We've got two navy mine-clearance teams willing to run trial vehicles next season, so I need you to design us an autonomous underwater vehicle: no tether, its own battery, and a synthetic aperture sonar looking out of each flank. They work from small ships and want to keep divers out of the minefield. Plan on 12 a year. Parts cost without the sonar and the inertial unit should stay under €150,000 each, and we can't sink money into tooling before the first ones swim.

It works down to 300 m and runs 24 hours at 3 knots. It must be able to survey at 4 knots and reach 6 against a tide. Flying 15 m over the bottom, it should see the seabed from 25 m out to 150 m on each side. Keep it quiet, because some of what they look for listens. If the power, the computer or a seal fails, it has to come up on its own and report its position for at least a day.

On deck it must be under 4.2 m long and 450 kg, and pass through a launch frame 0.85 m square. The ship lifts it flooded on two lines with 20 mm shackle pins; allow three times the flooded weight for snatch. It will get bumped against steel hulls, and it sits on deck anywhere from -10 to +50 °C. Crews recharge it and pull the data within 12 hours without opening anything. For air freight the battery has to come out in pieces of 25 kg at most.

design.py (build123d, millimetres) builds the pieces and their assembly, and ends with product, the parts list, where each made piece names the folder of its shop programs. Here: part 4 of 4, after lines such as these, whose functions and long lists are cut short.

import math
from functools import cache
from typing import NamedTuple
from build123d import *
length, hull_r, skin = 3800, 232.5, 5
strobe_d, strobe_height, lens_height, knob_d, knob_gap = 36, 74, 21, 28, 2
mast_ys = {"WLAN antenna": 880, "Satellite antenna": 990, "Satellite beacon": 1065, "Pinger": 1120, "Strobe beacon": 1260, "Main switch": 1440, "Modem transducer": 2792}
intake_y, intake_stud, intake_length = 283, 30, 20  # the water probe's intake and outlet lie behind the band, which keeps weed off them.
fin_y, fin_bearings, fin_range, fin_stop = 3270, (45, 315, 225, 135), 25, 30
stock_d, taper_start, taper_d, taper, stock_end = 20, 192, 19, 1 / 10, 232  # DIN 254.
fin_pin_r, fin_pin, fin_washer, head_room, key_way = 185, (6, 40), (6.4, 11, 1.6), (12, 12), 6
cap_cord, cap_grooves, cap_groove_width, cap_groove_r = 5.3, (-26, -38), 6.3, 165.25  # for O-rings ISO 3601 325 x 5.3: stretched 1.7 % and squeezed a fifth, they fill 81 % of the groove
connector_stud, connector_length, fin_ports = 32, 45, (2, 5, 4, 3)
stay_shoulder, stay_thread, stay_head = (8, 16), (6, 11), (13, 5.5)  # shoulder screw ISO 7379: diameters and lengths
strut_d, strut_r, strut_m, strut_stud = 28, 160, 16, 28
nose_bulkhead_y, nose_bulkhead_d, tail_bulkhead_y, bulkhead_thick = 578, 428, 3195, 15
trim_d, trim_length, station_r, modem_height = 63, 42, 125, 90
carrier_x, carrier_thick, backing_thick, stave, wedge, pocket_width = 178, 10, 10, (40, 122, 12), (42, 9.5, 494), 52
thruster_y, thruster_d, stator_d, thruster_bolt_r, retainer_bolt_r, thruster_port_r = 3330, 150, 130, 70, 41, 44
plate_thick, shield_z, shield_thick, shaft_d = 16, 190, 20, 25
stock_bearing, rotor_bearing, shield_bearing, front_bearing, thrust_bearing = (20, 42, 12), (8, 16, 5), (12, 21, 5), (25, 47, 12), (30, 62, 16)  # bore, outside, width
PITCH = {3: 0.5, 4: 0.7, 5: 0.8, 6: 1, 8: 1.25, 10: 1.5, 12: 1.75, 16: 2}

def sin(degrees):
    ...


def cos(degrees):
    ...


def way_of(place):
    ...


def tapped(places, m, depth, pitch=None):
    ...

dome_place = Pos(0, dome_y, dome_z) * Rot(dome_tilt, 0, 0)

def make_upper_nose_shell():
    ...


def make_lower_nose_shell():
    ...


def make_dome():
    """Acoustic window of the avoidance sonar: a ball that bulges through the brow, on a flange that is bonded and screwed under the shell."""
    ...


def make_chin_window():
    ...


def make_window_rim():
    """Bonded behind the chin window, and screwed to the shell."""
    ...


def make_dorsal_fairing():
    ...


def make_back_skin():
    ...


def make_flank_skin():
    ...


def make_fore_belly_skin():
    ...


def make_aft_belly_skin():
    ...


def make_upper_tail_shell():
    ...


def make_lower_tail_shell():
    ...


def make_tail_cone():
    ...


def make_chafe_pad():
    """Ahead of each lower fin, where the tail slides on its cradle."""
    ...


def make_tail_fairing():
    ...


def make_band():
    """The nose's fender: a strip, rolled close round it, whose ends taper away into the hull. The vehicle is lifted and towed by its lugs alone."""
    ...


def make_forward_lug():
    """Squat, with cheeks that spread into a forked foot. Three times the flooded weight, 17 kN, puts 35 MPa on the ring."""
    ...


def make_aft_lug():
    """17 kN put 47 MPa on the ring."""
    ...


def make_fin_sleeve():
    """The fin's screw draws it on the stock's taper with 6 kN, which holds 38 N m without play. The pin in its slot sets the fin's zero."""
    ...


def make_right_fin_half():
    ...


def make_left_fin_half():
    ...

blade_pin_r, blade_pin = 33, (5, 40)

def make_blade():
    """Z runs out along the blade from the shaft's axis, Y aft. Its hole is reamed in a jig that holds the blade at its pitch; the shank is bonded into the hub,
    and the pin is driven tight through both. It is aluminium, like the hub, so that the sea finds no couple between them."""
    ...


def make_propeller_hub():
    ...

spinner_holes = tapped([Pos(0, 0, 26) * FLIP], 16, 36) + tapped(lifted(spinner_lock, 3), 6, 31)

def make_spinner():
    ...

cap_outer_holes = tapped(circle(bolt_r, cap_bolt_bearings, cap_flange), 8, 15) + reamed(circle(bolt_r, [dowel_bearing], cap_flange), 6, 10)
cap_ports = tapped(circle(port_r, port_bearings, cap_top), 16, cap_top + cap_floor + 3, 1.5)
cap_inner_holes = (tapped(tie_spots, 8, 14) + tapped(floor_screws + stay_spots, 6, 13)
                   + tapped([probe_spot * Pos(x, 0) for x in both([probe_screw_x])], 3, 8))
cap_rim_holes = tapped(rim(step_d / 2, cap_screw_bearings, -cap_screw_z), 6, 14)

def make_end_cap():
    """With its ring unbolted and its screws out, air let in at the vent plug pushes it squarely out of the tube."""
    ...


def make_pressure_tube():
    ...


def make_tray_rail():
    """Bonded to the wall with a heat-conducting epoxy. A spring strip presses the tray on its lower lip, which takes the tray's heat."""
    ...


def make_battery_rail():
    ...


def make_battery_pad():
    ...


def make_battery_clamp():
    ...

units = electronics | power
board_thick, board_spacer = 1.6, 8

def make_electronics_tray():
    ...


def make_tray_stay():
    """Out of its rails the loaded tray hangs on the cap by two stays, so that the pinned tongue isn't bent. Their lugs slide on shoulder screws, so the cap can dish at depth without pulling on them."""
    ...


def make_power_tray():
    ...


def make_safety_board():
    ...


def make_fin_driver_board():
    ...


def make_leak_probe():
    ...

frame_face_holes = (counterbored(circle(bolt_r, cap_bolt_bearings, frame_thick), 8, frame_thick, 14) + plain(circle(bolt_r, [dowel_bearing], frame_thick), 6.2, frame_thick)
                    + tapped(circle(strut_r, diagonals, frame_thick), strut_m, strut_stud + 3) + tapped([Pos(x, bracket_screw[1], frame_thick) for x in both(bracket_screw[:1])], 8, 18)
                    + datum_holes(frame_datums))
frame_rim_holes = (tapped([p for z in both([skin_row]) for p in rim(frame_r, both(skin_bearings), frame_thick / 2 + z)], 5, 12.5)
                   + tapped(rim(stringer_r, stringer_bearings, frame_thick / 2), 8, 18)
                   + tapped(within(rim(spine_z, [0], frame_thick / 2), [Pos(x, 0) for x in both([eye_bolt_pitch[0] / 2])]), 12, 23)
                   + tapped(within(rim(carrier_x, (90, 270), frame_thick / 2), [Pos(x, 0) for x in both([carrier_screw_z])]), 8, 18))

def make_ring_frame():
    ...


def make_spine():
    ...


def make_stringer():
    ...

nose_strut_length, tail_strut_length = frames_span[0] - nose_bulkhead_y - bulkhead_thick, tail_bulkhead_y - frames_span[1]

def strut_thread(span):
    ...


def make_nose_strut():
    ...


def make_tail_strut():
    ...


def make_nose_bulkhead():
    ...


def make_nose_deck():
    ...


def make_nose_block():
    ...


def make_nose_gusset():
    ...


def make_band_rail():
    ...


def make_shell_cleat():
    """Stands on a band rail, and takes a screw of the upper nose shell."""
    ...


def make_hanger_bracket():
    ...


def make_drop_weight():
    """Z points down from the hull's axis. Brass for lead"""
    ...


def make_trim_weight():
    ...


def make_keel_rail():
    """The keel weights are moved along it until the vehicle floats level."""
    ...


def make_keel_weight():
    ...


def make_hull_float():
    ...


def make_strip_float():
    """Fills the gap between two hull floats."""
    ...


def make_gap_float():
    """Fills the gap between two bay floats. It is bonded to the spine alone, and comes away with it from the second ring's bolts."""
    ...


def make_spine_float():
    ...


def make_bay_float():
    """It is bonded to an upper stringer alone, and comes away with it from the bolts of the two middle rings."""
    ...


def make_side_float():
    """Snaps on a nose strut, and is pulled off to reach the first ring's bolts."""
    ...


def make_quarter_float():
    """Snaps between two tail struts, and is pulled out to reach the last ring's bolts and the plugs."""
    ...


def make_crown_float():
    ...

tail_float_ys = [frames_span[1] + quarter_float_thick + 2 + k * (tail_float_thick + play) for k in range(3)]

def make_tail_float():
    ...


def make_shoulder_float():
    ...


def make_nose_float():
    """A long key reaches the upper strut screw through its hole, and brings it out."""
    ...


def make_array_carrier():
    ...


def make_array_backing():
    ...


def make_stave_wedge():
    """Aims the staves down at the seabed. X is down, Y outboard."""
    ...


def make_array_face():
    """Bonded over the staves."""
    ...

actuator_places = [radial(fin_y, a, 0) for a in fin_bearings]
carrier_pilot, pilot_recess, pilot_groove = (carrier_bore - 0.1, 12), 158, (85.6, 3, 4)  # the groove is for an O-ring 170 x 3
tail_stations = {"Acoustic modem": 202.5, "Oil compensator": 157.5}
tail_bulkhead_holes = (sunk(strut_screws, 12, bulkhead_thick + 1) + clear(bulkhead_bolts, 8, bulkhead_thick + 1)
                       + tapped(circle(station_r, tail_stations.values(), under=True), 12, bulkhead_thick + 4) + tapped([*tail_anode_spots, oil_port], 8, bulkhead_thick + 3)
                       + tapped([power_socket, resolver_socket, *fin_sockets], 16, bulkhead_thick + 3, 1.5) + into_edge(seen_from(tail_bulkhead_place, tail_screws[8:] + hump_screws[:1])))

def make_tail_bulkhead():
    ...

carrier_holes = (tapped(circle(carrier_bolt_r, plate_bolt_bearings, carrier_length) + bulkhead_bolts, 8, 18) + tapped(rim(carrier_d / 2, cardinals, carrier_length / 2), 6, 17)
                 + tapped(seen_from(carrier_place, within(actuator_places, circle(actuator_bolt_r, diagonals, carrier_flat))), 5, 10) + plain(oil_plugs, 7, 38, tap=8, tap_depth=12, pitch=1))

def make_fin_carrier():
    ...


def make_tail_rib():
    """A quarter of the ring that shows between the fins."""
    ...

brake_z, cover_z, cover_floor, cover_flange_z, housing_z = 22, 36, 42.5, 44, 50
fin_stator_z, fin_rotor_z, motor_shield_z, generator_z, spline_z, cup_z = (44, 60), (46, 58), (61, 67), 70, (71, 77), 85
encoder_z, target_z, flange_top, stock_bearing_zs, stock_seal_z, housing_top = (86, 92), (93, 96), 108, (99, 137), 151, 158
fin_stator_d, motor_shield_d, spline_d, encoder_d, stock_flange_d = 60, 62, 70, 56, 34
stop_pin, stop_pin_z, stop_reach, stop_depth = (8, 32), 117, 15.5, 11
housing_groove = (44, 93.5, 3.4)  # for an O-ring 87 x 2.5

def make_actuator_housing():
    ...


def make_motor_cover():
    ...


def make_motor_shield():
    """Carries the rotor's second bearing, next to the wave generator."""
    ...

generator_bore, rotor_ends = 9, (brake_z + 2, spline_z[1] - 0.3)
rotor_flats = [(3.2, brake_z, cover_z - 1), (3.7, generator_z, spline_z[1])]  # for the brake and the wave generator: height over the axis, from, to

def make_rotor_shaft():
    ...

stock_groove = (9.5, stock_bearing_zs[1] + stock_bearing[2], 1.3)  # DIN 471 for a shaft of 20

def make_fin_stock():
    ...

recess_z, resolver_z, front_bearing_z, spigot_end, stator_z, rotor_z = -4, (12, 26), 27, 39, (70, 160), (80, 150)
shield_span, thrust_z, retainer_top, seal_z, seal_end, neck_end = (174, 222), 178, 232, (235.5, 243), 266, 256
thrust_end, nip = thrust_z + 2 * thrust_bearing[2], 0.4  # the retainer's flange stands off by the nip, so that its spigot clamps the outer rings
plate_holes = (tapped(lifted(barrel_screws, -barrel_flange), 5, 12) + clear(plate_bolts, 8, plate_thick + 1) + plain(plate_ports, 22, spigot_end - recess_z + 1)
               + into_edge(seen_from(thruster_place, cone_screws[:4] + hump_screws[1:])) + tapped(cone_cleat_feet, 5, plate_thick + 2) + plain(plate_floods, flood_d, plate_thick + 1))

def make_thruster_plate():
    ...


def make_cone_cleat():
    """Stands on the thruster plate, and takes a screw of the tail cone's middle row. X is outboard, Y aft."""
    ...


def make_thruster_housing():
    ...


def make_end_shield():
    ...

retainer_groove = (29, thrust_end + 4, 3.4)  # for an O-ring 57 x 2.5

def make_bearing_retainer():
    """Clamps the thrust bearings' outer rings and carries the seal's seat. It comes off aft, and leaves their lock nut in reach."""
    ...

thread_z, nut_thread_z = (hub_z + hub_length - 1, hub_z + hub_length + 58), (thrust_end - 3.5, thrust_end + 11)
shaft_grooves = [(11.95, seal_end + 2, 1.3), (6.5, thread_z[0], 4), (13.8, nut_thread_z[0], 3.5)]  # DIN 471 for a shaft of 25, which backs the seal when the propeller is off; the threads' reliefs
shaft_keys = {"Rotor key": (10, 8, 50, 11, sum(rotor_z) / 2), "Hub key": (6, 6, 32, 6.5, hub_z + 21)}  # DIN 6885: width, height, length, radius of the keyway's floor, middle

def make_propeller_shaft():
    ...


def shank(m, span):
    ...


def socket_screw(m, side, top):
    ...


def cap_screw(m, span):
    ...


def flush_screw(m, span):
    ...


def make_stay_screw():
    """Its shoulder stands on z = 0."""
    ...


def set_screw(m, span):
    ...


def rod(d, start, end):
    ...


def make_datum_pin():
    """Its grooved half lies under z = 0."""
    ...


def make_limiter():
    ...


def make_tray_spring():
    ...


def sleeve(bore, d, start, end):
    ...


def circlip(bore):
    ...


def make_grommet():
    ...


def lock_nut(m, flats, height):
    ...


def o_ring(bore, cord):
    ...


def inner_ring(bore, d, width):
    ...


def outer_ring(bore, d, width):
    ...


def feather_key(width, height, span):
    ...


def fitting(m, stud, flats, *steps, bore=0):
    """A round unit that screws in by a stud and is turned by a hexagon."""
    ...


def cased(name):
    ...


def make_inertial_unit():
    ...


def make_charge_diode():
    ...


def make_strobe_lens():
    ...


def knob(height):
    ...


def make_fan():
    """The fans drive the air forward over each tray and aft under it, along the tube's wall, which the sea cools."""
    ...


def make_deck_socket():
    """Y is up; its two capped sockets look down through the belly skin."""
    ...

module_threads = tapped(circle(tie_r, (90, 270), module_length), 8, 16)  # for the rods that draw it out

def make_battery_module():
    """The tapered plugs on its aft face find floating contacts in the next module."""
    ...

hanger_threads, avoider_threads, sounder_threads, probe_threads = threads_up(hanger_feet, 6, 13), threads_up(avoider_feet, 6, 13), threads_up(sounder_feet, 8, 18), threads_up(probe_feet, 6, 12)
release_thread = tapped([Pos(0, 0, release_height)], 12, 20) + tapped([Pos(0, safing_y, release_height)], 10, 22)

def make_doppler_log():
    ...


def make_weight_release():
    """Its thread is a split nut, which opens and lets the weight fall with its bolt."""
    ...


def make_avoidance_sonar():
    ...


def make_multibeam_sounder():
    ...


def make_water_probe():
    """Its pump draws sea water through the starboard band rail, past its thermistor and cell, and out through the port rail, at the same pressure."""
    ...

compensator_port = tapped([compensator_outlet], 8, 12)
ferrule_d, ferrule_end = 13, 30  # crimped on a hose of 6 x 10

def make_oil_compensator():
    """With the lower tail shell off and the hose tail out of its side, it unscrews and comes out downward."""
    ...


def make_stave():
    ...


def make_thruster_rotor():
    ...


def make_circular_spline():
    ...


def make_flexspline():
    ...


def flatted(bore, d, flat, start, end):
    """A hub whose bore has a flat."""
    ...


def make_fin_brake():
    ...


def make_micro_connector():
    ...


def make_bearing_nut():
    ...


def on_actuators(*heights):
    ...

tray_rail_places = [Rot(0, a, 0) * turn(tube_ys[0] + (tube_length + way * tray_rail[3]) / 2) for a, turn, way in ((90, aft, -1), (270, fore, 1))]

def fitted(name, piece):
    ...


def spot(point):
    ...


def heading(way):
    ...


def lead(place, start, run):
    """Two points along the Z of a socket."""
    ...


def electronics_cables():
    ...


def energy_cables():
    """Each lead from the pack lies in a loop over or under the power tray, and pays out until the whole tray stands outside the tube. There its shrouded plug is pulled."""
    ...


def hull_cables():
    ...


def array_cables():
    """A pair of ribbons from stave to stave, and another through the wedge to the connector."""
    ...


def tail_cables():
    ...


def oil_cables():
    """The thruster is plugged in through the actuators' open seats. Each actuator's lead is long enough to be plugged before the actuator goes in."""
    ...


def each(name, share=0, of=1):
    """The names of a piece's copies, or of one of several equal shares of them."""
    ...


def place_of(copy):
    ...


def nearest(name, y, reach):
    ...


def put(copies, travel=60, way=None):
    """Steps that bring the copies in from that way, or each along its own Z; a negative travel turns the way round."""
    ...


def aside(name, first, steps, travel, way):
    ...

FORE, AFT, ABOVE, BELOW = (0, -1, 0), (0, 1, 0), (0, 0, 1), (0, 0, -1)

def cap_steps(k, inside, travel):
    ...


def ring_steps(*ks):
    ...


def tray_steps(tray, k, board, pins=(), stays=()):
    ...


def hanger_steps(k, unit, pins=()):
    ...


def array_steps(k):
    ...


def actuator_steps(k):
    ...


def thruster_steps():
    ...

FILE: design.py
def assembly_order():
    steps = [{"put": ["Pressure tube-1"]}]
    for n in (1, 2):
        steps += aside(f"rail {n}", f"Tray rail-{n}", put(f"Tray spring-{n}", -20, tuple(Plane(tray_rail_places[n - 1]).y_dir)), 780, AFT)
    stays = put(each("Tray stay")) + put(each("Stay screw")) + put(each("Stay foot screw"))
    steps += cap_steps(0, tray_steps("Electronics tray", 0, "Safety board", each("Datum pin", 0, 2), stays), 740) + cap_steps(1, [], 60) + ring_steps(0, 1)
    steps += hanger_steps(0, "Doppler log-1", each("Datum pin", 1, 2)) + hanger_steps(1, "Weight release-1")
    steps += aside("spine", "Spine-1", put("Gap float-1", 60, BELOW), 140, ABOVE) + put(each("Spine bolt")[:4])
    pack = put(each("Battery rail"), 780) + cap_steps(2, put("Charge diode-1") + put(each("Diode screw")) + put("Battery pad-1") + put(each("Tie rod")), 540)
    for module in each("Battery module"):
        pack += put(module, 760)
    pack += put("Battery clamp-1", 300) + put(each("Tie nut"), 300) + cap_steps(3, tray_steps("Power tray", 1, "Fin driver board"), 280) + ring_steps(2, 3)
    pack += put("Deck socket-1") + put(each("Socket bolt"))
    steps += aside("energy section", "Pressure tube-2", pack, 100, BELOW) + put(each("Spine bolt")[4:])
    for copy in each("Hull float") + each("Strip float") + each("Spine float") + each("Stringer")[1:3] + each("Keel rail"):
        steps += put(copy, 140, tuple(Plane(place_of(copy)).y_dir))
    for side, copy, block in zip(("port", "starboard"), each("Stringer")[::3], each("Bay float")):
        out = tuple(Plane(place_of(copy)).y_dir)
        steps += aside(f"upper {side} stringer", copy, put(block, -30, out), 160, out)
    steps += put(each("Stringer screw")) + put(each("Keel weight")) + put(each("Keel screw")) + array_steps(0) + array_steps(1)

    deck = (put("Nose gusset-1") + put(each("Gusset screw")) + put("Nose block-1") + put(each("Deck bolt")[6:]) + put(["Avoidance sonar-1", "Water probe-1"]) + put(each("Sensor screw"))
            + put("Multibeam sounder-1") + put(each("Sounder screw")) + put(each("Band rail"), 60, ABOVE) + put(each("Rail bolt"), 80) + put(each("Water fitting"), 40))
    nose = put(each("Trim weight", 0, 2)) + put(each("Trim weight", 1, 2)) + put(each("Trim bolt"), 110) + put(each("Anode", 0, 2)) + aside("deck", "Nose deck-1", deck, 260, FORE) + put(each("Deck bolt")[:6])
    steps += put(each("Nose strut")) + aside("nose frame", "Nose bulkhead-1", nose, 220, FORE) + put(each("Strut screw", 0, 2)) + put(each("Spine screw"))
    for copy in each("Nose float"):
        steps += put(copy, 240, tuple(Plane(place_of(copy)).x_dir))
    steps += put(each("Shell cleat"), 60, ABOVE) + put(each("Cleat screw"))
    steps += put(each("Forward lug") + each("Aft lug")) + put(each("Eye bolt") + each("Long eye bolt"), 130) + put([f"{name}-1" for name in (*mast_ys, "Strobe lens")])

    steps += put(each("Tail strut")) + put("Crown float-1", 560)
    for k in range(len(tail_float_ys)):
        steps += put(each("Tail float", k, len(tail_float_ys)), 440)
    steps += put(each("Shoulder float"), 160)
    tail = (put("Carrier O-ring-1") + put("Fin carrier-1") + put(each("Tail bolt", 0, 2)) + put(each("Oil plug")) + put("Thruster connector-1") + put(nearest("Bulkhead connector", tail_bulkhead_y, 1))
            + put("Oil nipple-1") + put([f"{name}-1" for name in tail_stations] + each("Anode", 1, 2)) + put("Oil nipple-2", 20))
    steps += aside("tail frame", "Tail bulkhead-1", tail, 160, AFT) + put(each("Strut screw", 1, 2), 160) + thruster_steps()
    for k in range(4):
        steps += actuator_steps(k)
    for copy in each("Tail rib"):
        steps += put(copy, 30, tuple(Plane(place_of(copy)).y_dir))
    steps += put(each("Rib screw"), 80)
    for copy in each("Side float") + each("Quarter float"):
        steps += put(copy, 160, tuple(Plane(place_of(copy)).y_dir))

    chin = put("Window rim-1", 260) + put(each("Window screw")) + put("Chin window-1", -120)
    dome = put("Dome-1", -220, tuple(way_of(dome_place))) + put(each("Dome screw")) + put(each("Dome nut"), 30)
    steps += aside("chin", "Lower nose shell-1", chin, 260, BELOW) + aside("brow", "Upper nose shell-1", dome, 320, ABOVE) + put(each("Nose screw"))
    steps += put("Band-1", 780, FORE) + put(each("Band bolt"))
    steps += aside("back", "Back skin-1", put("Dorsal fairing-1") + put(each("Fairing screw")) + put(each("Fairing nut")), 200, ABOVE)
    steps += put("Flank skin-1", 80, (1, 0, 0)) + put("Flank skin-2", 80, (-1, 0, 0)) + put(["Fore belly skin-1", "Aft belly skin-1"], -120)
    steps += aside("heel", "Lower tail shell-1", put(each("Chafe pad")) + put(each("Pad screw")) + put(each("Pad nut")), 260, BELOW)
    steps += put("Upper tail shell-1", 320) + put("Tail cone-1", 440, AFT) + put(each("Skin screw"), 30) + put("Tail fairing-1") + put(each("Tail fairing screw"))
    steps += put("Drop weight-1", 100) + put("Weight bolt-1", 120) + put(each("Fin pin"))
    for n, place in enumerate(actuator_places, 1):
        halves = [step for side, way in (("Right", 1), ("Left", -1)) for step in put(f"{side} fin half-{n}", 30 * way, tuple(Plane(place).x_dir))]
        steps += aside(f"fin {n}", f"Fin sleeve-{n}", put(f"Fin washer-{n}", 20) + put(f"Fin screw-{n}", 40) + halves, 80, tuple(way_of(place)))
    propeller = put(each("Blade")) + put(each("Blade pin"))
    return steps + put("Hub key-1", 20) + aside("propeller", "Propeller hub-1", propeller, 110, AFT) + put("Propeller washer-1") + put("Propeller nut-1") + put("Spinner-1", 80) + put("Spinner screw-1")


def joins():
    def pairs(name, other, how):
        hosts = each(other)
        return [[copy, hosts[k * len(hosts) // len(each(name))], how] for k, copy in enumerate(each(name))]
    glued = [("Dome", "Upper nose shell"), ("Chin window", "Window rim"), ("Hull float", "Pressure tube"), ("Keel rail", "Pressure tube"), ("Stave wedge", "Array backing"),
             ("Tray spring", "Tray rail"), ("Spine float", "Spine"), ("Crown float", "Tail strut"), ("Gap float", "Spine"), ("Blade", "Propeller hub"),
             ("Fin sleeve", "Right fin half"), ("Fin sleeve", "Left fin half"), ("Left fin half", "Right fin half"),
             ("Array face", "Array backing"), ("Fin motor stator", "Motor cover"), ("Fin motor rotor", "Rotor shaft"), ("Micro connector", "Motor cover"),
             ("Motor shield", "Motor cover"), ("Shield bearing inner", "Rotor shaft"), ("Shield bearing outer", "Motor shield"), ("Brake hub", "Rotor shaft"),
             ("Rotor bearing inner", "Rotor shaft"), ("Rotor bearing outer", "Motor cover"), ("Stock bearing outer", "Actuator housing"), ("Encoder stator", "Actuator housing"), ("Encoder rotor", "Fin stock"),
             ("Thruster stator", "Thruster housing"), ("Thruster rotor", "Propeller shaft"), ("Resolver stator", "Thruster plate"), ("Resolver rotor", "Propeller shaft")]
    pressed = [("Stock bearing inner", "Fin stock"), ("Front bearing inner", "Propeller shaft"), ("Thrust bearing inner", "Propeller shaft"), ("Stock seal", "Actuator housing"),
               ("Cap dowel", "End cap"), ("Array dowel", "Array carrier"), ("Blade pin", "Propeller hub"), ("Blade pin", "Blade"), ("Stop pin", "Fin stock"),  # they grip by the ridges of their grooves, which aren't drawn
               ("Seal seat", "Bearing retainer"), ("Seal head", "Propeller shaft")]  # a rubber cup and a bellows grip, drawn as squeezed
    return ([join for pair in glued for join in pairs(*pair, "glue")] + [join for pair in pressed for join in pairs(*pair, "press")]
            + pairs("Stock circlip", "Fin stock", "snap") + pairs("Shaft circlip", "Propeller shaft", "snap")
            + [[copy, "Pressure tube-1", "glue"] for copy in each("Tray rail")] + [[copy, "Pressure tube-2", "glue"] for copy in each("Battery rail")] + [["Battery pad-1", "End cap-3", "glue"]]
            + [[copy, f"Tail strut-{1 + k % 2}", "glue"] for k, copy in enumerate(each("Tail float"))] + [[copy, "Tail float-5", "glue"] for copy in each("Shoulder float")]
            + [[copy, f"Hull float-{n}", "glue"] for copy, n in zip(each("Strip float"), (1, 4))] + [[copy, host, "glue"] for copy, host in zip(each("Bay float"), each("Stringer")[::3])]
            + [[copy, host, "glue"] for copy, host in zip(each("Nose float"), 2 * ["Nose gusset-1"] + each("Nose float"))]
            + [[copy, host, "snap"] for copy, host in zip(each("Side float") + each("Quarter float"), each("Nose strut")[::3] + each("Tail strut"))]
            + [[copy, f"Stave wedge-{2 * k + 1 + j // 4}", "glue"] for k in (0, 1) for j, copy in enumerate(each("Transmitter stave", k, 2) + each("Receiver stave", k, 2))]
            + [[copy, f"{host}-1", "press"] for k, host in enumerate(("End cap", "Electronics tray", "Ring frame", "Hanger bracket")) for copy in each("Datum pin", k, 4)])


def made(material, finish, *names):
    return {name: {"folder": name.lower().replace(" ", "_"), "material": material, "finish": finish} for name in names}


def threads(holes):
    return [{"male": False, "d": h.tap, "pitch": h.pitch, "from": heading(h.at.position), "to": heading(lead(h.at, 0, -h.tap_depth)[1])} for h in holes if h.tap]


def stud(m, span, pitch=None, start=0):
    return [{"male": True, "d": m, "pitch": pitch or PITCH[m], "from": [0, 0, start], "to": [0, 0, start - span]}]


def unit(text, grams, finish="black paint", **more):
    return {"bought": text, "grams": grams, "finish": finish, **more}


def standard(text, *names):
    return {name: {"bought": text, "finish": "stainless steel 316", "material": "stainless steel 316"} for name in names}


def hardened(text, name):
    """The two rings of a bearing that runs in the oil."""
    return {f"{name} {ring}": {"bought": text, "finish": "bearing steel 100Cr6", "material": "bearing steel 100Cr6"} for ring in ("inner", "outer")}


if __name__ == "__main__":
    assembly = Compound(children=[
        *fitted("Pressure tube", make_pressure_tube()),  # Pressure tube
        *fitted("End cap", make_end_cap()),  # End cap
        *fitted("Ring frame", make_ring_frame()),  # Ring frame
        *fitted("Spine", make_spine()),  # Spine
        *fitted("Stringer", make_stringer()),  # Stringer
        *fitted("Upper nose shell", make_upper_nose_shell()),  # Upper nose shell
        *fitted("Lower nose shell", make_lower_nose_shell()),  # Lower nose shell
        *fitted("Dome", make_dome()),  # Dome
        *fitted("Chin window", make_chin_window()),  # Chin window
        *fitted("Window rim", make_window_rim()),  # Window rim
        *fitted("Dorsal fairing", make_dorsal_fairing()),  # Dorsal fairing
        *fitted("Back skin", make_back_skin()),  # Back skin
        *fitted("Flank skin", make_flank_skin()),  # Flank skin
        *fitted("Fore belly skin", make_fore_belly_skin()),  # Fore belly skin
        *fitted("Aft belly skin", make_aft_belly_skin()),  # Aft belly skin
        *fitted("Upper tail shell", make_upper_tail_shell()),  # Upper tail shell
        *fitted("Lower tail shell", make_lower_tail_shell()),  # Lower tail shell
        *fitted("Tail cone", make_tail_cone()),  # Tail cone
        *fitted("Tail fairing", make_tail_fairing()),  # Tail fairing
        *fitted("Chafe pad", make_chafe_pad()),  # Chafe pad
        *fitted("Shell cleat", make_shell_cleat()),  # Shell cleat
        *fitted("Band", make_band()),  # Band
        *fitted("Band rail", make_band_rail()),  # Band rail
        *fitted("Forward lug", make_forward_lug()),  # Forward lug
        *fitted("Aft lug", make_aft_lug()),  # Aft lug
        *fitted("Nose strut", make_nose_strut()),  # Nose strut
        *fitted("Nose bulkhead", make_nose_bulkhead()),  # Nose bulkhead
        *fitted("Nose deck", make_nose_deck()),  # Nose deck
        *fitted("Nose block", make_nose_block()),  # Nose block
        *fitted("Nose gusset", make_nose_gusset()),  # Nose gusset
        *fitted("Hanger bracket", make_hanger_bracket()),  # Hanger bracket
        *fitted("Drop weight", make_drop_weight()),  # Drop weight
        *fitted("Trim weight", make_trim_weight()),  # Trim weight
        *fitted("Keel rail", make_keel_rail()),  # Keel rail
        *fitted("Keel weight", make_keel_weight()),  # Keel weight
        *fitted("Hull float", make_hull_float()),  # Hull float
        *fitted("Strip float", make_strip_float()),  # Strip float
        *fitted("Bay float", make_bay_float()),  # Bay float
        *fitted("Gap float", make_gap_float()),  # Gap float
        *fitted("Spine float", make_spine_float()),  # Spine float
        *fitted("Side float", make_side_float()),  # Side float
        *fitted("Quarter float", make_quarter_float()),  # Quarter float
        *fitted("Crown float", make_crown_float()),  # Crown float
        *fitted("Tail float", make_tail_float()),  # Tail float
        *fitted("Shoulder float", make_shoulder_float()),  # Shoulder float
        *fitted("Nose float", make_nose_float()),  # Nose float
        *fitted("Array carrier", make_array_carrier()),  # Array carrier
        *fitted("Array backing", make_array_backing()),  # Array backing
        *fitted("Array face", make_array_face()),  # Array face
        *fitted("Stave wedge", make_stave_wedge()),  # Stave wedge
        *fitted("Tray rail", make_tray_rail()),  # Tray rail
        *fitted("Battery rail", make_battery_rail()),  # Battery rail
        *fitted("Battery pad", make_battery_pad()),  # Battery pad
        *fitted("Battery clamp", make_battery_clamp()),  # Battery clamp
        *fitted("Electronics tray", make_electronics_tray()),  # Electronics tray
        *fitted("Tray stay", make_tray_stay()),  # Tray stay
        *fitted("Power tray", make_power_tray()),  # Power tray
        *fitted("Safety board", make_safety_board()),  # Safety board
        *fitted("Fin driver board", make_fin_driver_board()),  # Fin driver board
        *fitted("Leak probe", make_leak_probe()),  # Leak probe
        *fitted("Tail strut", make_tail_strut()),  # Tail strut
        *fitted("Tail bulkhead", make_tail_bulkhead()),  # Tail bulkhead
        *fitted("Fin carrier", make_fin_carrier()),  # Fin carrier
        *fitted("Tail rib", make_tail_rib()),  # Tail rib
        *fitted("Actuator housing", make_actuator_housing()),  # Actuator housing
        *fitted("Motor cover", make_motor_cover()),  # Motor cover
        *fitted("Motor shield", make_motor_shield()),  # Motor shield
        *fitted("Rotor shaft", make_rotor_shaft()),  # Rotor shaft
        *fitted("Fin stock", make_fin_stock()),  # Fin stock
        *fitted("Fin sleeve", make_fin_sleeve()),  # Fin sleeve
        *fitted("Right fin half", make_right_fin_half()),  # Right fin half
        *fitted("Left fin half", make_left_fin_half()),  # Left fin half
        *fitted("Cone cleat", make_cone_cleat()),  # Cone cleat
        *fitted("Thruster plate", make_thruster_plate()),  # Thruster plate
        *fitted("Thruster housing", make_thruster_housing()),  # Thruster housing
        *fitted("End shield", make_end_shield()),  # End shield
        *fitted("Bearing retainer", make_bearing_retainer()),  # Bearing retainer
        *fitted("Propeller shaft", make_propeller_shaft()),  # Propeller shaft
        *fitted("Propeller hub", make_propeller_hub()),  # Propeller hub
        *fitted("Blade", make_blade()),  # Blade
        *fitted("Spinner", make_spinner()),  # Spinner
        *fitted("Battery module", make_battery_module()),  # Battery module
        *fitted("Doppler log", make_doppler_log()),  # Doppler log
        *fitted("Weight release", make_weight_release()),  # Weight release
        *fitted("Avoidance sonar", make_avoidance_sonar()),  # Avoidance sonar
        *fitted("Multibeam sounder", make_multibeam_sounder()),  # Multibeam sounder
        *fitted("Water probe", make_water_probe()),  # Water probe
        *fitted("Oil compensator", make_oil_compensator()),  # Oil compensator
        *fitted("Circular spline", make_circular_spline()),  # Circular spline
        *fitted("Flexspline", make_flexspline()),  # Flexspline
        *fitted("Thruster rotor", make_thruster_rotor()),  # Thruster rotor
        *fitted("Grommet", make_grommet()),  # Grommet
        *fitted("Fan", make_fan()),  # Fan
        *fitted("Deck socket", make_deck_socket()),  # Deck socket
        *fitted("Charge diode", make_charge_diode()),  # Charge diode
        *fitted("Tray spring", make_tray_spring()),  # Tray spring
        *fitted("Wave generator", flatted(generator_bore, 50.8, *rotor_flats[1])),  # Wave generator
        *fitted("Fin brake", make_fin_brake()),  # Fin brake
        *fitted("Brake hub", flatted(rotor_bearing[0], 21.6, rotor_flats[0][0], brake_z + 3, cover_z - 1)),  # Brake hub
        *fitted("Fin motor stator", sleeve(36, fin_stator_d - 0.05, *fin_stator_z)),  # Fin motor stator
        *fitted("Fin motor rotor", sleeve(16, 35, *fin_rotor_z)),  # Fin motor rotor
        *fitted("Encoder stator", sleeve(stock_flange_d + 2, encoder_d - 0.1, *encoder_z)),  # Encoder stator
        *fitted("Encoder rotor", sleeve(stock_flange_d + 0.05, 48, *target_z)),  # Encoder rotor
        *fitted("Stock bearing inner", inner_ring(*stock_bearing)),  # Stock bearing inner
        *fitted("Stock bearing outer", outer_ring(*stock_bearing)),  # Stock bearing outer
        *fitted("Rotor bearing inner", inner_ring(*rotor_bearing)),  # Rotor bearing inner
        *fitted("Rotor bearing outer", outer_ring(*rotor_bearing)),  # Rotor bearing outer
        *fitted("Shield bearing inner", inner_ring(*shield_bearing)),  # Shield bearing inner
        *fitted("Shield bearing outer", outer_ring(*shield_bearing)),  # Shield bearing outer
        *fitted("Stock circlip", circlip(2 * stock_groove[0])),  # Stock circlip
        *fitted("Stock seal", sleeve(stock_d - 0.4, stock_bearing[1] + 0.25, 0, 7)),  # Stock seal
        *fitted("Thruster stator", sleeve(78, stator_d - 0.06, *stator_z)),  # Thruster stator
        *fitted("Resolver stator", sleeve(21, 36.9, *resolver_z)),  # Resolver stator
        *fitted("Resolver rotor", sleeve(12.04, 20.4, resolver_z[0] + 1, front_bearing_z)),  # Resolver rotor
        *fitted("Front bearing inner", inner_ring(*front_bearing)),  # Front bearing inner
        *fitted("Front bearing outer", outer_ring(*front_bearing)),  # Front bearing outer
        *fitted("Thrust bearing inner", inner_ring(*thrust_bearing)),  # Thrust bearing inner
        *fitted("Thrust bearing outer", outer_ring(*thrust_bearing)),  # Thrust bearing outer
        *fitted("Bearing nut", make_bearing_nut()),  # Bearing nut
        *fitted("Seal washer", sleeve(shaft_d + 0.1, 35, 0, 2)),  # Seal washer
        *fitted("Shaft circlip", circlip(2 * shaft_grooves[0][0])),  # Shaft circlip
        *fitted("Seal seat", sleeve(26, 40, *seal_z)),  # Seal seat
        *fitted("Seal head", sleeve(shaft_d, 41, seal_z[1], seal_end)),  # Seal head
        *fitted("Rotor key", feather_key(*shaft_keys["Rotor key"][:3])),  # Rotor key
        *fitted("Hub key", feather_key(*shaft_keys["Hub key"][:3])),  # Hub key
        *fitted("Transmitter stave", make_stave()),  # Transmitter stave
        *fitted("Receiver stave", make_stave()),  # Receiver stave
        *fitted("Radio unit", cased("Radio unit")),  # Radio unit
        *fitted("Inertial unit", make_inertial_unit()),  # Inertial unit
        *fitted("Vehicle computer", cased("Vehicle computer")),  # Vehicle computer
        *fitted("Network switch", cased("Network switch")),  # Network switch
        *fitted("Converter", cased("Converter")),  # Converter
        *fitted("Emergency battery", cased("Emergency battery")),  # Emergency battery
        *fitted("Payload computer", cased("Payload computer")),  # Payload computer
        *fitted("Sonar electronics", cased("Sonar electronics")),  # Sonar electronics
        *fitted("Fuse block", cased("Fuse block")),  # Fuse block
        *fitted("Main contactor", cased("Main contactor")),  # Main contactor
        *fitted("Drive contactor", cased("Drive contactor")),  # Drive contactor
        *fitted("Battery master", cased("Battery master")),  # Battery master
        *fitted("Thruster drive", cased("Thruster drive")),  # Thruster drive
        *fitted("Drive bus", cased("Drive bus")),  # Drive bus
        *fitted("Satellite antenna", fitting(12, 20, 24, (24, 55), (76, 85), (50, 95))),  # Satellite antenna
        *fitted("Satellite beacon", fitting(12, 20, 24, (48, 95))),  # Satellite beacon
        *fitted("WLAN antenna", fitting(12, 20, 24, (24, 30), (16, 95))),  # WLAN antenna
        *fitted("Strobe beacon", fitting(12, 20, 24, (strobe_d, strobe_height))),  # Strobe beacon
        *fitted("Strobe lens", make_strobe_lens()),  # Strobe lens
        *fitted("Main switch", knob(44)),  # Main switch
        *fitted("Modem transducer", knob(44)),  # Modem transducer
        *fitted("Acoustic modem", fitting(12, 14, 36, (70, modem_height))),  # Acoustic modem
        *fitted("Pinger", fitting(12, 14, 24, (34, 100))),  # Pinger
        *fitted("Anode", fitting(8, 14, 24, (50, 25))),  # Anode
        *fitted("Bulkhead connector", fitting(16, connector_stud, 22, (20, 28), (16, connector_length))),  # Bulkhead connector
        *fitted("Thruster connector", fitting(16, connector_stud, 22, (20, 28), (16, connector_length))),  # Thruster connector
        *fitted("Array connector", fitting(12, backing_thick, 19, (20, 28), (14, connector_length))),  # Array connector
        *fitted("Micro connector", make_micro_connector()),  # Micro connector
        *fitted("Water fitting", fitting(10, intake_stud, 16, (14, intake_length), bore=6)),  # Water fitting
        *fitted("Oil nipple", fitting(8, 10, 14, (ferrule_d, ferrule_end), bore=4)),  # Oil nipple
        *fitted("Oil plug", socket_screw(8, [*shank(8, 8), (4, 0), (6, 0), (6, 4)], 4)),  # Oil plug
        *fitted("Blanking plug", fitting(16, 20, 22)),  # Blanking plug
        *fitted("Vent plug", fitting(16, 20, 22, (16, 22))),  # Vent plug
        *fitted("Depth sensor", fitting(16, connector_stud, 22, (19, 35))),  # Depth sensor
        *fitted("Arming switch", fitting(16, connector_stud, 22, (19, 25))),  # Arming switch
        *fitted("Cap O-ring", o_ring(2 * cap_groove_r, cap_cord)),  # Cap O-ring
        *fitted("Actuator O-ring", o_ring(2 * housing_groove[0], 2.5)),  # Actuator O-ring
        *fitted("Carrier O-ring", o_ring(2 * pilot_groove[0], 3)),  # Carrier O-ring
        *fitted("Retainer O-ring", o_ring(2 * retainer_groove[0], 2.5)),  # Retainer O-ring
        *fitted("Thruster O-ring", o_ring(125, 3)),  # Thruster O-ring
        *fitted("Board spacer", sleeve(3.2, 6, 0, board_spacer)),  # Board spacer
        *fitted("Fin washer", sleeve(*fin_washer[:2], 0, fin_washer[2])),  # Fin washer
        *fitted("Array sleeve", make_limiter()),  # Array sleeve
        *fitted("Cap dowel", rod(6, 0, 20)),  # Cap dowel
        *fitted("Array dowel", rod(6, 0, 20)),  # Array dowel
        *fitted("Datum pin", make_datum_pin()),  # Datum pin
        *fitted("Fin pin", rod(fin_pin[0], 0, fin_pin[1])),  # Fin pin
        *fitted("Stop pin", rod(stop_pin[0], 0, stop_pin[1])),  # Stop pin
        *fitted("Generator washer", sleeve(4.3, 12, 0, 1)),  # Generator washer
        *fitted("Generator screw", cap_screw(4, 8)),  # Generator screw
        *fitted("Brake screw", cap_screw(3, 20)),  # Brake screw
        *fitted("Blade pin", rod(blade_pin[0], 0, blade_pin[1])),  # Blade pin
        *fitted("Spinner screw", set_screw(6, 30)),  # Spinner screw
        *fitted("Tie rod", rod(8, -520, 0)),  # Tie rod
        *fitted("Fairing nut", lock_nut(5, 8, 4.7)),  # Fairing nut
        *fitted("Dome nut", lock_nut(5, 8, 4.7)),  # Dome nut
        *fitted("Pad nut", lock_nut(5, 8, 4.7)),  # Pad nut
        *fitted("Tie nut", lock_nut(8, 13, 6.8)),  # Tie nut
        *fitted("Propeller nut", lock_nut(16, 24, 14.8)),  # Propeller nut
        *fitted("Propeller washer", sleeve(17, 30, 0, 3)),  # Propeller washer
        *fitted("Probe screw", cap_screw(3, 8)),  # Probe screw
        *fitted("Spline screw", cap_screw(3, 12)),  # Spline screw
        *fitted("Board screw", cap_screw(3, 14)),  # Board screw
        *fitted("Unit screw", cap_screw(4, 8)),  # Unit screw
        *fitted("Flexspline screw", cap_screw(4, 8)),  # Flexspline screw
        *fitted("Cover screw", cap_screw(4, 16)),  # Cover screw
        *fitted("Actuator screw", cap_screw(5, 16)),  # Actuator screw
        *fitted("Retainer screw", cap_screw(5, 20)),  # Retainer screw
        *fitted("Flange screw", cap_screw(5, 20)),  # Flange screw
        *fitted("Cone cleat screw", cap_screw(5, 20)),  # Cone cleat screw
        *fitted("Tail fairing screw", cap_screw(5, 20)),  # Tail fairing screw
        *fitted("Thruster screw", cap_screw(5, 30)),  # Thruster screw
        *fitted("Cleat screw", cap_screw(5, 35)),  # Cleat screw
        *fitted("Diode screw", cap_screw(6, 16)),  # Diode screw
        *fitted("Tray screw", cap_screw(6, 16)),  # Tray screw
        *fitted("Stay screw", make_stay_screw()),  # Stay screw
        *fitted("Stay foot screw", cap_screw(6, 16)),  # Stay foot screw
        *fitted("Hanger screw", cap_screw(6, 16)),  # Hanger screw
        *fitted("Cap screw", cap_screw(6, 16)),  # Cap screw
        *fitted("Sensor screw", cap_screw(6, 25)),  # Sensor screw
        *fitted("Fin screw", cap_screw(6, 25)),  # Fin screw
        *fitted("Deck bolt", cap_screw(6, 30)),  # Deck bolt
        *fitted("Array screw", cap_screw(6, 30)),  # Array screw
        *fitted("Rib screw", cap_screw(6, 40)),  # Rib screw
        *fitted("Bracket bolt", cap_screw(8, 20)),  # Bracket bolt
        *fitted("Socket bolt", cap_screw(8, 20)),  # Socket bolt
        *fitted("Sounder screw", cap_screw(8, 30)),  # Sounder screw
        *fitted("Tail bolt", cap_screw(8, 30)),  # Tail bolt
        *fitted("Ring bolt", cap_screw(8, 35)),  # Ring bolt
        *fitted("Rail bolt", cap_screw(8, 35)),  # Rail bolt
        *fitted("Eye bolt", cap_screw(12, 35)),  # Eye bolt
        *fitted("Weight bolt", cap_screw(12, 40)),  # Weight bolt
        *fitted("Spine bolt", cap_screw(12, 45)),  # Spine bolt
        *fitted("Long eye bolt", cap_screw(12, 55)),  # Long eye bolt
        *fitted("Trim bolt", cap_screw(12, 100)),  # Trim bolt
        *fitted("Skin screw", flush_screw(5, 16)),  # Skin screw
        *fitted("Nose screw", flush_screw(5, 16)),  # Nose screw
        *fitted("Window screw", flush_screw(5, 16)),  # Window screw
        *fitted("Dome screw", flush_screw(5, 16)),  # Dome screw
        *fitted("Pad screw", flush_screw(5, 20)),  # Pad screw
        *fitted("Fairing screw", flush_screw(5, 20)),  # Fairing screw
        *fitted("Band bolt", flush_screw(6, 20)),  # Band bolt
        *fitted("Gusset screw", flush_screw(6, 30)),  # Gusset screw
        *fitted("Spine screw", flush_screw(6, 35)),  # Spine screw
        *fitted("Stringer screw", flush_screw(8, 25)),  # Stringer screw
        *fitted("Carrier screw", flush_screw(8, 25)),  # Carrier screw
        *fitted("Keel screw", flush_screw(8, 40)),  # Keel screw
        *fitted("Strut screw", flush_screw(12, 35)),  # Strut screw
    ])

    yellow, anodised, nylon = "#d9c400 paint", "aluminium 6061-T6", "#1c1d21 plastic"
    reducer, fin_brake = "strain wave reducer, size 20, 100:1, rated 28 N m, peak 57 N m", "spring-applied brake 39 x 14 for running in oil, 0.3 N m, coil 36 V 3 W"
    fin_motor, thruster_motor = "frameless brushless motor 60 x 16 with Hall sensors, 36 V 55 W, 0.4 N m", "frameless brushless torque motor 130 x 90, 48 V 1100 W, 15 N m"
    strobe = "self-contained strobe beacon with its own cells, which flashes when it has surfaced in the dark"
    fins = ["upper port fin", "upper starboard fin", "lower starboard fin", "lower port fin"]
    with_fin = ["Right fin half", "Left fin half", "Fin stock", "Fin pin", "Stop pin", "Fin sleeve", "Fin washer", "Fin screw", "Stock bearing inner", "Stock circlip", "Encoder rotor", "Flexspline", "Flexspline screw"]
    with_rotor = ["Rotor shaft", "Fin motor rotor", "Wave generator", "Generator washer", "Generator screw", "Rotor bearing inner", "Shield bearing inner", "Brake hub"]
    with_propeller = ["Propeller shaft", "Thruster rotor", "Rotor key", "Hub key", "Resolver rotor", "Front bearing inner", "Thrust bearing inner", "Bearing nut", "Shaft circlip", "Seal washer", "Seal head",
                      "Propeller hub", "Blade", "Blade pin", "Propeller washer", "Propeller nut", "Spinner", "Spinner screw"]
    pieces = {
        **made("ABS", yellow, "Upper nose shell", "Lower nose shell", "Dorsal fairing", "Back skin", "Flank skin", "Fore belly skin", "Aft belly skin", "Upper tail shell", "Lower tail shell", "Tail cone"),
        **made("ABS", "black plastic", "Dome", "Chin window", "Window rim"),
        **made("phenolic laminate", "#1c1d21 paint", "Right fin half", "Left fin half"),
        **made("aluminium A356", "#1c1d21 paint", "Blade"),
        **made("PA12", nylon, "Chafe pad"),
        **made("PA12", yellow, "Tail fairing"),
        **made("acetal (POM)", "black plastic", "Spinner"),
        **made("PVC", nylon, "Array face"),
        **made("PVC", "grey plastic", "Battery rail", "Stave wedge"),
        **made("foam", "#e0782c plastic", "Hull float", "Strip float", "Spine float", "Side float", "Bay float", "Gap float", "Quarter float", "Crown float", "Tail float", "Shoulder float", "Nose float"),
        **made("rubber EPDM", "black rubber", "Battery pad"),
        **made("titanium grade 2", "#23252e paint", "Band", "Forward lug"),
        **made("titanium grade 2", "#4a4d57 paint", "Aft lug"),
        **made("stainless steel 316", "stainless steel 316", "Fin stock", "Fin sleeve", "Rotor shaft", "Propeller shaft"),
        **made("brass C360", yellow, "Drop weight", "Keel weight", "Trim weight"),  # painted, because bare brass eats aluminium in the sea
        **made("aluminium 5052-H32", "aluminium 5052-H32", "Electronics tray", "Power tray", "Hanger bracket"),
        **made(anodised, "black anodised aluminium", "Stringer", "Keel rail", "Tray rail", "Array carrier", "Array backing", "Actuator housing", "Motor cover", "Thruster housing"),
        **made(anodised, "#23252e paint", "Spine", "Band rail"),
        **made(anodised, anodised, "Pressure tube", "End cap", "Ring frame", "Battery clamp", "Nose strut", "Tail strut", "Nose bulkhead", "Nose deck", "Nose block", "Nose gusset",
               "Tail bulkhead", "Fin carrier", "Tail rib", "Thruster plate", "End shield", "Bearing retainer", "Propeller hub", "Motor shield", "Shell cleat", "Cone cleat", "Tray stay"),
        **made("FR4", "green plastic", "Safety board", "Fin driver board", "Leak probe"),

        # Screws go into metal with a thread locker that also keeps the sea from the thread; it isn't drawn
        **standard("ISO4762 M3x8", "Probe screw"),
        **standard("ISO4762 M3x14", "Board screw"),
        **standard("ISO4762 M3x20", "Brake screw"),
        **standard("ISO4762 M4x8", "Unit screw", "Generator screw"),
        **standard("ISO4762 M4x16", "Cover screw"),
        **standard("ISO4762 M5x16", "Actuator screw"),
        **standard("ISO4762 M5x20", "Tail fairing screw", "Retainer screw", "Flange screw", "Cone cleat screw"),
        **standard("ISO4762 M5x30", "Thruster screw"),
        **standard("ISO4762 M5x35", "Cleat screw"),
        **standard("ISO4762 M6x16", "Diode screw", "Tray screw", "Stay foot screw", "Hanger screw", "Cap screw"),
        **standard("ISO4762 M6x25", "Sensor screw", "Fin screw"),
        **standard("ISO4762 M6x30", "Deck bolt", "Array screw"),
        **standard("ISO4762 M6x40", "Rib screw"),
        **standard("ISO4762 M8x20", "Bracket bolt", "Socket bolt"),
        **standard("ISO4762 M8x30", "Sounder screw", "Tail bolt"),
        **standard("ISO4762 M8x35", "Ring bolt", "Rail bolt"),
        **standard("ISO4762 M12x35", "Eye bolt"),
        **standard("ISO4762 M12x40", "Weight bolt"),
        **standard("ISO4762 M12x45", "Spine bolt"),
        **standard("ISO4762 M12x55", "Long eye bolt"),
        **standard("ISO4762 M12x100", "Trim bolt"),
        **standard("ISO10642 M5x16", "Skin screw", "Nose screw", "Window screw", "Dome screw"),
        **standard("ISO10642 M5x20", "Fairing screw", "Pad screw"),
        **standard("ISO10642 M6x20", "Band bolt"),
        **standard("ISO10642 M6x30", "Gusset screw"),
        **standard("ISO10642 M6x35", "Spine screw"),
        **standard("ISO10642 M8x25", "Stringer screw", "Carrier screw"),
        **standard("ISO10642 M8x40", "Keel screw"),
        **standard("ISO10642 M12x35", "Strut screw"),
        **standard("shoulder screw ISO 7379 8 x 16, M6", "Stay screw"),
        **standard("ISO7040 M5", "Fairing nut", "Dome nut", "Pad nut"),
        **standard("ISO7040 M8", "Tie nut"),
        **standard("ISO7040 M16", "Propeller nut"),
        **standard("ISO7089 M16", "Propeller washer"),
        **standard("ROD M8x520", "Tie rod"),
        **standard("grooved pin ISO 8745 6 x 20", "Cap dowel", "Array dowel"),
        **standard("grooved pin ISO 8745 4 x 10", "Datum pin"),
        **standard("flanged compression sleeve 6.2 x 8 x 10", "Array sleeve"),
        **standard("washer ISO 7092 6.4 x 11 x 1.6", "Fin washer"),
        **standard("ISO2338 6x40", "Fin pin"),
        **standard("grooved pin ISO 8744 5 x 40", "Blade pin"),
        **standard("ISO4026 M6x30", "Spinner screw"),
        **{name: {"bought": text, "finish": "blackened steel", "material": "alloy steel 42CrMo4"} for name, text in (("Spline screw", "ISO4762 M3x12"), ("Flexspline screw", "ISO4762 M4x8"))},  # grade 12.9, in oil
        **standard("parallel key DIN 6885 A 10 x 8 x 50", "Rotor key"),
        **standard("parallel key DIN 6885 A 6 x 6 x 32", "Hub key"),
        **standard("grooved pin ISO 8742 8 x 32", "Stop pin"),
        **standard("washer ISO 7093 4.3 x 12 x 1", "Generator washer"),
        **standard("support washer DIN 988 25 x 35 x 2", "Seal washer"),
        **hardened("BEARING 6004", "Stock bearing"),  # full helm at 6 knots puts 1.6 kN on the outer one; its static rating is 5 kN
        **hardened("BEARING 688", "Rotor bearing"),
        **hardened("BEARING 6801", "Shield bearing"),
        **hardened("BEARING 6005", "Front bearing"),
        **hardened("angular contact ball bearing 7206, 30 x 62 x 16, matched for light preload back to back", "Thrust bearing"),
        "Bearing nut": unit("self-locking slotted nut M30 x 1.5, 45 x 9", 50, "blackened steel", material="steel C45", threads=threads(tapped([Pos(0, 0, 9)], 30, 9, 1.5))),
        "Stock circlip": unit("circlip DIN 471 20 x 1.2", 2, "stainless steel 316", material="stainless spring steel 301"),
        "Shaft circlip": unit("circlip DIN 471 25 x 1.2", 2, "stainless steel 316", material="stainless spring steel 301"),
        "Cap O-ring": {"bought": "ORING 325x5.3", "material": "rubber NBR"},
        "Actuator O-ring": {"bought": "ORING 87x2.5", "material": "rubber NBR"},
        "Carrier O-ring": {"bought": "ORING 170x3", "material": "rubber NBR"},
        "Retainer O-ring": {"bought": "ORING 57x2.5", "material": "rubber NBR"},
        "Thruster O-ring": {"bought": "ORING 125x3", "material": "rubber NBR"},
        "Stock seal": unit("radial shaft seal 20 x 42 x 7, FKM", 12, "black rubber", material="rubber FKM"),
        "Seal seat": unit("silicon carbide seat 40 x 7.5 in a rubber cup, for a mechanical face seal of 25", 20, "dark grey paint"),
        "Seal head": unit("sprung carbon head 41 x 23 on a rubber bellows, for a mechanical face seal of 25", 70, "stainless steel 316"),
        "Grommet": unit("rubber grommet 21 x 28 x 5", 3, "black rubber", material="rubber EPDM"),
        "Board spacer": unit("nylon spacer 3.2 x 6 x 8", 0.2, "white plastic", material="PA6"),
        "Tray spring": unit("self-adhesive spring finger strip 7 x 2.5 x 640, 0.05 thick", 4, "stainless steel 316", material="stainless spring steel 301", flexible=True),

        "Fin motor stator": unit(fin_motor, 110, "copper"),
        "Fin motor rotor": unit(fin_motor, 45, "stainless steel 316"),
        "Fin brake": unit(fin_brake, 65, "blackened steel"),
        "Brake hub": unit(fin_brake, 15, "blackened steel"),
        "Circular spline": unit(reducer, 60, "stainless steel 316"),
        "Flexspline": unit(reducer, 25, "stainless steel 316"),
        "Wave generator": unit(reducer, 45, "stainless steel 316"),
        "Encoder stator": unit("absolute inductive ring encoder 56 x 6, 18 bit, 5 V", 15, "green plastic"),
        "Encoder rotor": unit("target ring 48 x 3 for an inductive encoder", 6, "green plastic"),
        "Thruster stator": unit(thruster_motor, 4600, "copper"),
        "Thruster rotor": unit(thruster_motor, 1600, "stainless steel 316"),
        "Resolver stator": unit("frameless resolver stator, size 15, 7 V", 50, "copper"),
        "Resolver rotor": unit("frameless resolver rotor, size 15", 20, "stainless steel 316"),
        "Oil compensator": unit("sprung diaphragm oil compensator 0.4 l", 1100, "white plastic", threads=stud(12, 14) + threads(compensator_port)),  # the 2.9 l of oil swell by 0.12 l in 50 K
        "Oil nipple": unit("swivel hose tail M8 for a bore of 6, stainless, with face seal and crimped ferrule", 20, "stainless steel 316", threads=stud(8, 10)),
        "Oil plug": unit("filling valve M8 x 1, stainless, with face seal and socket cap", 6, "stainless steel 316", threads=stud(8, 8, 1)),
        "Micro connector": unit("junction block with keyed, latching sockets for motor, encoder, brake and a lead of 13 cores, 3 A", 4, "white plastic"),
        "Array connector": unit("underwater bulkhead connector M12, 24 pins, with keyed plug", 70, threads=stud(12, backing_thick)),

        **dict.fromkeys(["Bulkhead connector", "Thruster connector"], unit("underwater bulkhead connector M16 x 1.5, titanium, 600 V 50 A, with face seal and keyed plug", 110, threads=stud(16, connector_stud, 1.5))),
        "Deck socket": unit("potted pair of underwater sockets with sealing caps, for the charger, 80 V 30 A, and Ethernet", 220),
        "Blanking plug": unit("blanking plug M16 x 1.5, titanium, with face seal", 35, "titanium grade 2", threads=stud(16, 20, 1.5)),
        "Vent plug": unit("vacuum and relief plug M16 x 1.5, titanium, with face seal", 55, "red paint", threads=stud(16, 20, 1.5)),
        "Depth sensor": unit("pressure sensor 40 bar, M16 x 1.5, 24 V", 150, "titanium grade 2", threads=stud(16, connector_stud, 1.5)),
        "Arming switch": unit("pressure switch M16 x 1.5, closes above 0.2 bar, proof 45 bar, 24 V 2 A", 110, "titanium grade 2", threads=stud(16, connector_stud, 1.5)),
        "Charge diode": unit("ideal diode module 80 V 50 A, on an insulated base", 80),
        "Battery module": unit("lithium-ion battery module 50 V 3.7 kWh, with protection board and thermistors", 18000, "#2a5caa paint", threads=threads(module_threads)),
        **{name: unit(u.bought, u.grams, "white paint" if name == "Inertial unit" else "dark grey paint") for name, u in units.items()},
        "Doppler log": unit("Doppler velocity log 1 MHz, 24 V 3 W", 1500, threads=threads(hanger_threads)),
        "Weight release": unit("drop weight release with coil 24 V 12 W, corroding link and burst plug", 650, threads=threads(hanger_threads + release_thread)),
        "Avoidance sonar": unit("forward-looking sonar head, 24 V 20 W", 1900, "#b8622d plastic", threads=threads(avoider_threads)),
        "Multibeam sounder": unit("multibeam echo sounder head 400 kHz, 24 V 40 W", 6000, threads=threads(sounder_threads)),
        "Water probe": unit("pumped conductivity, temperature and depth probe, 30 ml/s, with push-in ports for tube 8 x 6, 24 V 4 W", 900, "titanium grade 2", threads=threads(probe_threads)),
        "Water fitting": unit("push-in fitting M10 x 1 for tube 8 x 6, acetal, with a long stud", 8, "black plastic", threads=stud(10, intake_stud, 1)),  # the sea is at the cell in 0.2 s
        "Transmitter stave": unit("piezo-composite projector stave 300 kHz, elements 7 high", 310, "#b8622d plastic"),
        "Receiver stave": unit("piezo-composite hydrophone stave 300 kHz, elements 7 high, with preamplifier", 270, "#b8622d plastic"),
        "Satellite antenna": unit("submersible GNSS and Iridium antenna", 350, "white plastic", threads=stud(12, 20)),
        "Satellite beacon": unit("self-contained GNSS and Iridium beacon for 300 m, with its own cells for 48 h of position reports, which wakes at the surface", 350, "white plastic", threads=stud(12, 20)),
        "WLAN antenna": unit("submersible 2.4 GHz antenna", 150, threads=stud(12, 20)),
        "Strobe beacon": unit(strobe, 220, "white plastic", threads=stud(12, 20)),  # it unscrews through the fairing, for new cells
        "Strobe lens": unit(strobe, 20, "clear"),
        "Main switch": unit("potted magnetic switch, latching, 80 V 2 A", 60, "black plastic", threads=stud(12, 20)),
        "Acoustic modem": unit("acoustic modem 25 kHz for a remote transducer, 24 V 10 W", 1050, threads=stud(12, 14)),
        "Modem transducer": unit("potted ring transducer 25 kHz", 150, "black rubber", threads=stud(12, 20)),
        "Pinger": unit("self-contained locator pinger 37.5 kHz, with its own cell", 200, "titanium grade 2", threads=stud(12, 14)),
        "Anode": unit("zinc anode 50 x 25 with stud M8", 300, "zinc", material="zinc", threads=stud(8, 14)),
    }
    for name, listed in {"Nose strut": stud(strut_m, strut_stud - 4, start=-4) + threads(strut_thread(nose_strut_length)), "Tail strut": stud(strut_m, strut_stud - 4, start=-4) + threads(strut_thread(tail_strut_length)),
                         "Ring frame": threads(frame_face_holes + frame_rim_holes), "End cap": threads(cap_outer_holes + cap_ports + cap_inner_holes + cap_rim_holes), "Thruster plate": threads(plate_holes),
                         "Spinner": threads(spinner_holes), "Tail bulkhead": threads(tail_bulkhead_holes), "Fin carrier": threads(carrier_holes), "Stay screw": stud(*stay_thread),
                         "Propeller shaft": stud(16, thread_z[1] - thread_z[0] - 4, start=thread_z[1]) + stud(30, nut_thread_z[1] - thrust_end, 1.5, nut_thread_z[1])}.items():
        pieces[name]["threads"] = listed

    def helm(pitch, yaw, roll, turns):
        """The X tail mixes pitch, yaw and roll into all four fins."""
        return {"propeller": 360 * turns, **{fin: round((pitch * sin(a) + yaw * cos(a)) / sin(45)) + roll for fin, a in zip(fins, fin_bearings)}}

    product = {
        "name": "A18-M autonomous underwater vehicle",
        "yearly": 12,
        "pieces": pieces,
        "bodies": {
            "hull": ["Pressure tube-1"],
            **{fin: [copy for name in with_fin for copy in each(name, k, 4)] for k, fin in enumerate(fins)},
            **{f"{fin} rotor": [f"{name}-{k + 1}" for name in with_rotor] for k, fin in enumerate(fins)},
            "propeller": [copy for name in with_propeller for copy in each(name)],
        },
        # Not joined: the front bearing's outer ring floats, the retainer clamps those of the thrust bearings, and each fin's sleeve shuts its pin in.
        "joins": joins(),
        "joints": [
            *[{"name": fin, "type": "hinge", "on": "hull", "moves": fin, "at": spot(place.position), "axis": heading(way_of(place)), "range": [-fin_range, fin_range]} for fin, place in zip(fins, on_actuators(130))],
            *[{"name": f"{fin} rotor", "type": "hinge", "on": "hull", "moves": f"{fin} rotor", "at": spot(place.position), "axis": heading(way_of(place))} for fin, place in zip(fins, on_actuators(cover_floor))],
            {"name": "propeller", "type": "hinge", "on": "hull", "moves": "propeller", "at": spot((0, thruster_y + thrust_z, 0)), "axis": heading(FORE)},  # right-handed: a positive turn drives ahead
        ],
        "couples": [{"follows": f"{fin} rotor", "drive": fin, "ratio": -100, "between": [f"Wave generator-{k + 1}", f"Flexspline-{k + 1}"], "unit": True} for k, fin in enumerate(fins)],
        # At 6 knots a fin at 25 degrees lifts 290 N and asks 17 N m, and the propeller asks 12 N m at 620 rpm. At 3 knots they ask a quarter of that.
        # The lift acts 60 ahead of the stock, so a fin doesn't trail: its brake holds it when the power goes or its bridge trips, and its board burns what the flow feeds back. Rated: 0.4 N m x 100 x 0.65.
        "drives": [
            *[{"joint": fin, "by": [f"Fin motor stator-{k + 1}", f"Fin motor rotor-{k + 1}"], "rated": 26, "peak": 42, "speed": 60, "brake": True} for k, fin in enumerate(fins)],
            {"joint": "propeller", "by": ["Thruster stator-1", "Thruster rotor-1"], "rated": 15, "peak": 28, "speed": 4200, "brake": False},
        ],
        # It rights itself with 48 N m: the propeller heels it 4 degrees at 3 knots and 14 at 6, which one degree of roll helm takes out. With no way on, the drive keeps under 4 N m.
        "balances": True,  # it swims: in the sea it floats level with 3 kg to spare, its centre of gravity 12 under that of buoyancy (9 without the drop weight)
        # Rails
        #   50 V, 60 A: battery modules > fuse > main contactor > drive contactor > thruster drive (25 A, 45 A peak). The magnetic switch works the main contactor's coil, through a fuse of 1 A.
        #   50 V, 15 A: main contactor > its terminal fuse > mid-bay link > converter; and drive contactor > its terminal fuse > drive bus.
        #   Charging, 25 A: deck socket > charge diode > fuse of 30 A > battery modules. The diode keeps the battery off all pins outside the housing.
        #   36 V fins, 11 A: drive bus > four fin driver boards (1.5 A, 2.5 A peak each). Each board clamps the rail at 41 V.
        #   24 V, 16 A: converter > vehicle computer, payload computer, sonar electronics, safety board, two fans. The computers feed their sensors through the data cables.
        #   24 V standby, 2 A: converter or emergency battery > safety board > weight release, radio unit. The battery is kept charged to 23.4 V, under the rail, so its diodes block until the rail fails; its 65 Wh fire the release and allow 2.7 W on average to send the position for a day, which is to be tested.
        # Drivers and inputs
        #   Thruster motor and resolver: thruster drive. Fin motors with their Hall sensors, brakes and encoders: a driver board each; all through the aft cap and the tail bulkhead.
        #   Antennas: radio unit. Doppler log: inertial unit. Water probe: vehicle computer. Avoidance sonar, sounder, depth sensor: payload computer; all through the front cap.
        #   Arrays: sonar electronics; deck socket's Ethernet: payload computer; both through the mid-bay.
        #   Acoustic modem and aft fan: battery master, which also passes the data link on to the drives. Modem transducer: acoustic modem.
        #   Leak probes, one at the foot of each end cap: safety board; those of the energy section through the mid-bay, in the drive contactor's link. 0.25 l wets one at any pitch.
        # Stop circuit
        #   The safety board holds the drive contactor while the main supply stands, the vehicle computer's pulse comes and all four leak probes are dry. Else it lets go, the fins' brakes close, and it fires the weight release.
        #   The arming switch lies in series with the release's coil, and closes only under 2 m of water. If the emergency battery fails too, the release's corroding link or its burst plug drops the weight.
        "cables": electronics_cables() + energy_cables() + hull_cables() + array_cables() + tail_cables() + oil_cables(),
        "order": assembly_order(),
        "show": [{"move": helm(*state), "seconds": 1, "steady": True}
                 for state in ((fin_range, 0, 0, 2.5), (-fin_range, 0, 0, 5), (0, fin_range, 0, 7.5), (0, -fin_range, 0, 10), (0, 0, 10, 12.5), (0, 0, 0, 15))],
        "spec": {"size": [None, length, None], "grams": 370000, "volts": 50, "watts": 450, "run_hours": 24,
                 "loads": [{"joint": "propeller", "newton_metres": 15}, {"on": "Left fin half-1", "newtons": 290, "way": heading(Plane(actuator_places[0]).x_dir), "at": spot((actuator_places[0] * Pos(0, -60, 320)).position)}]},
    }
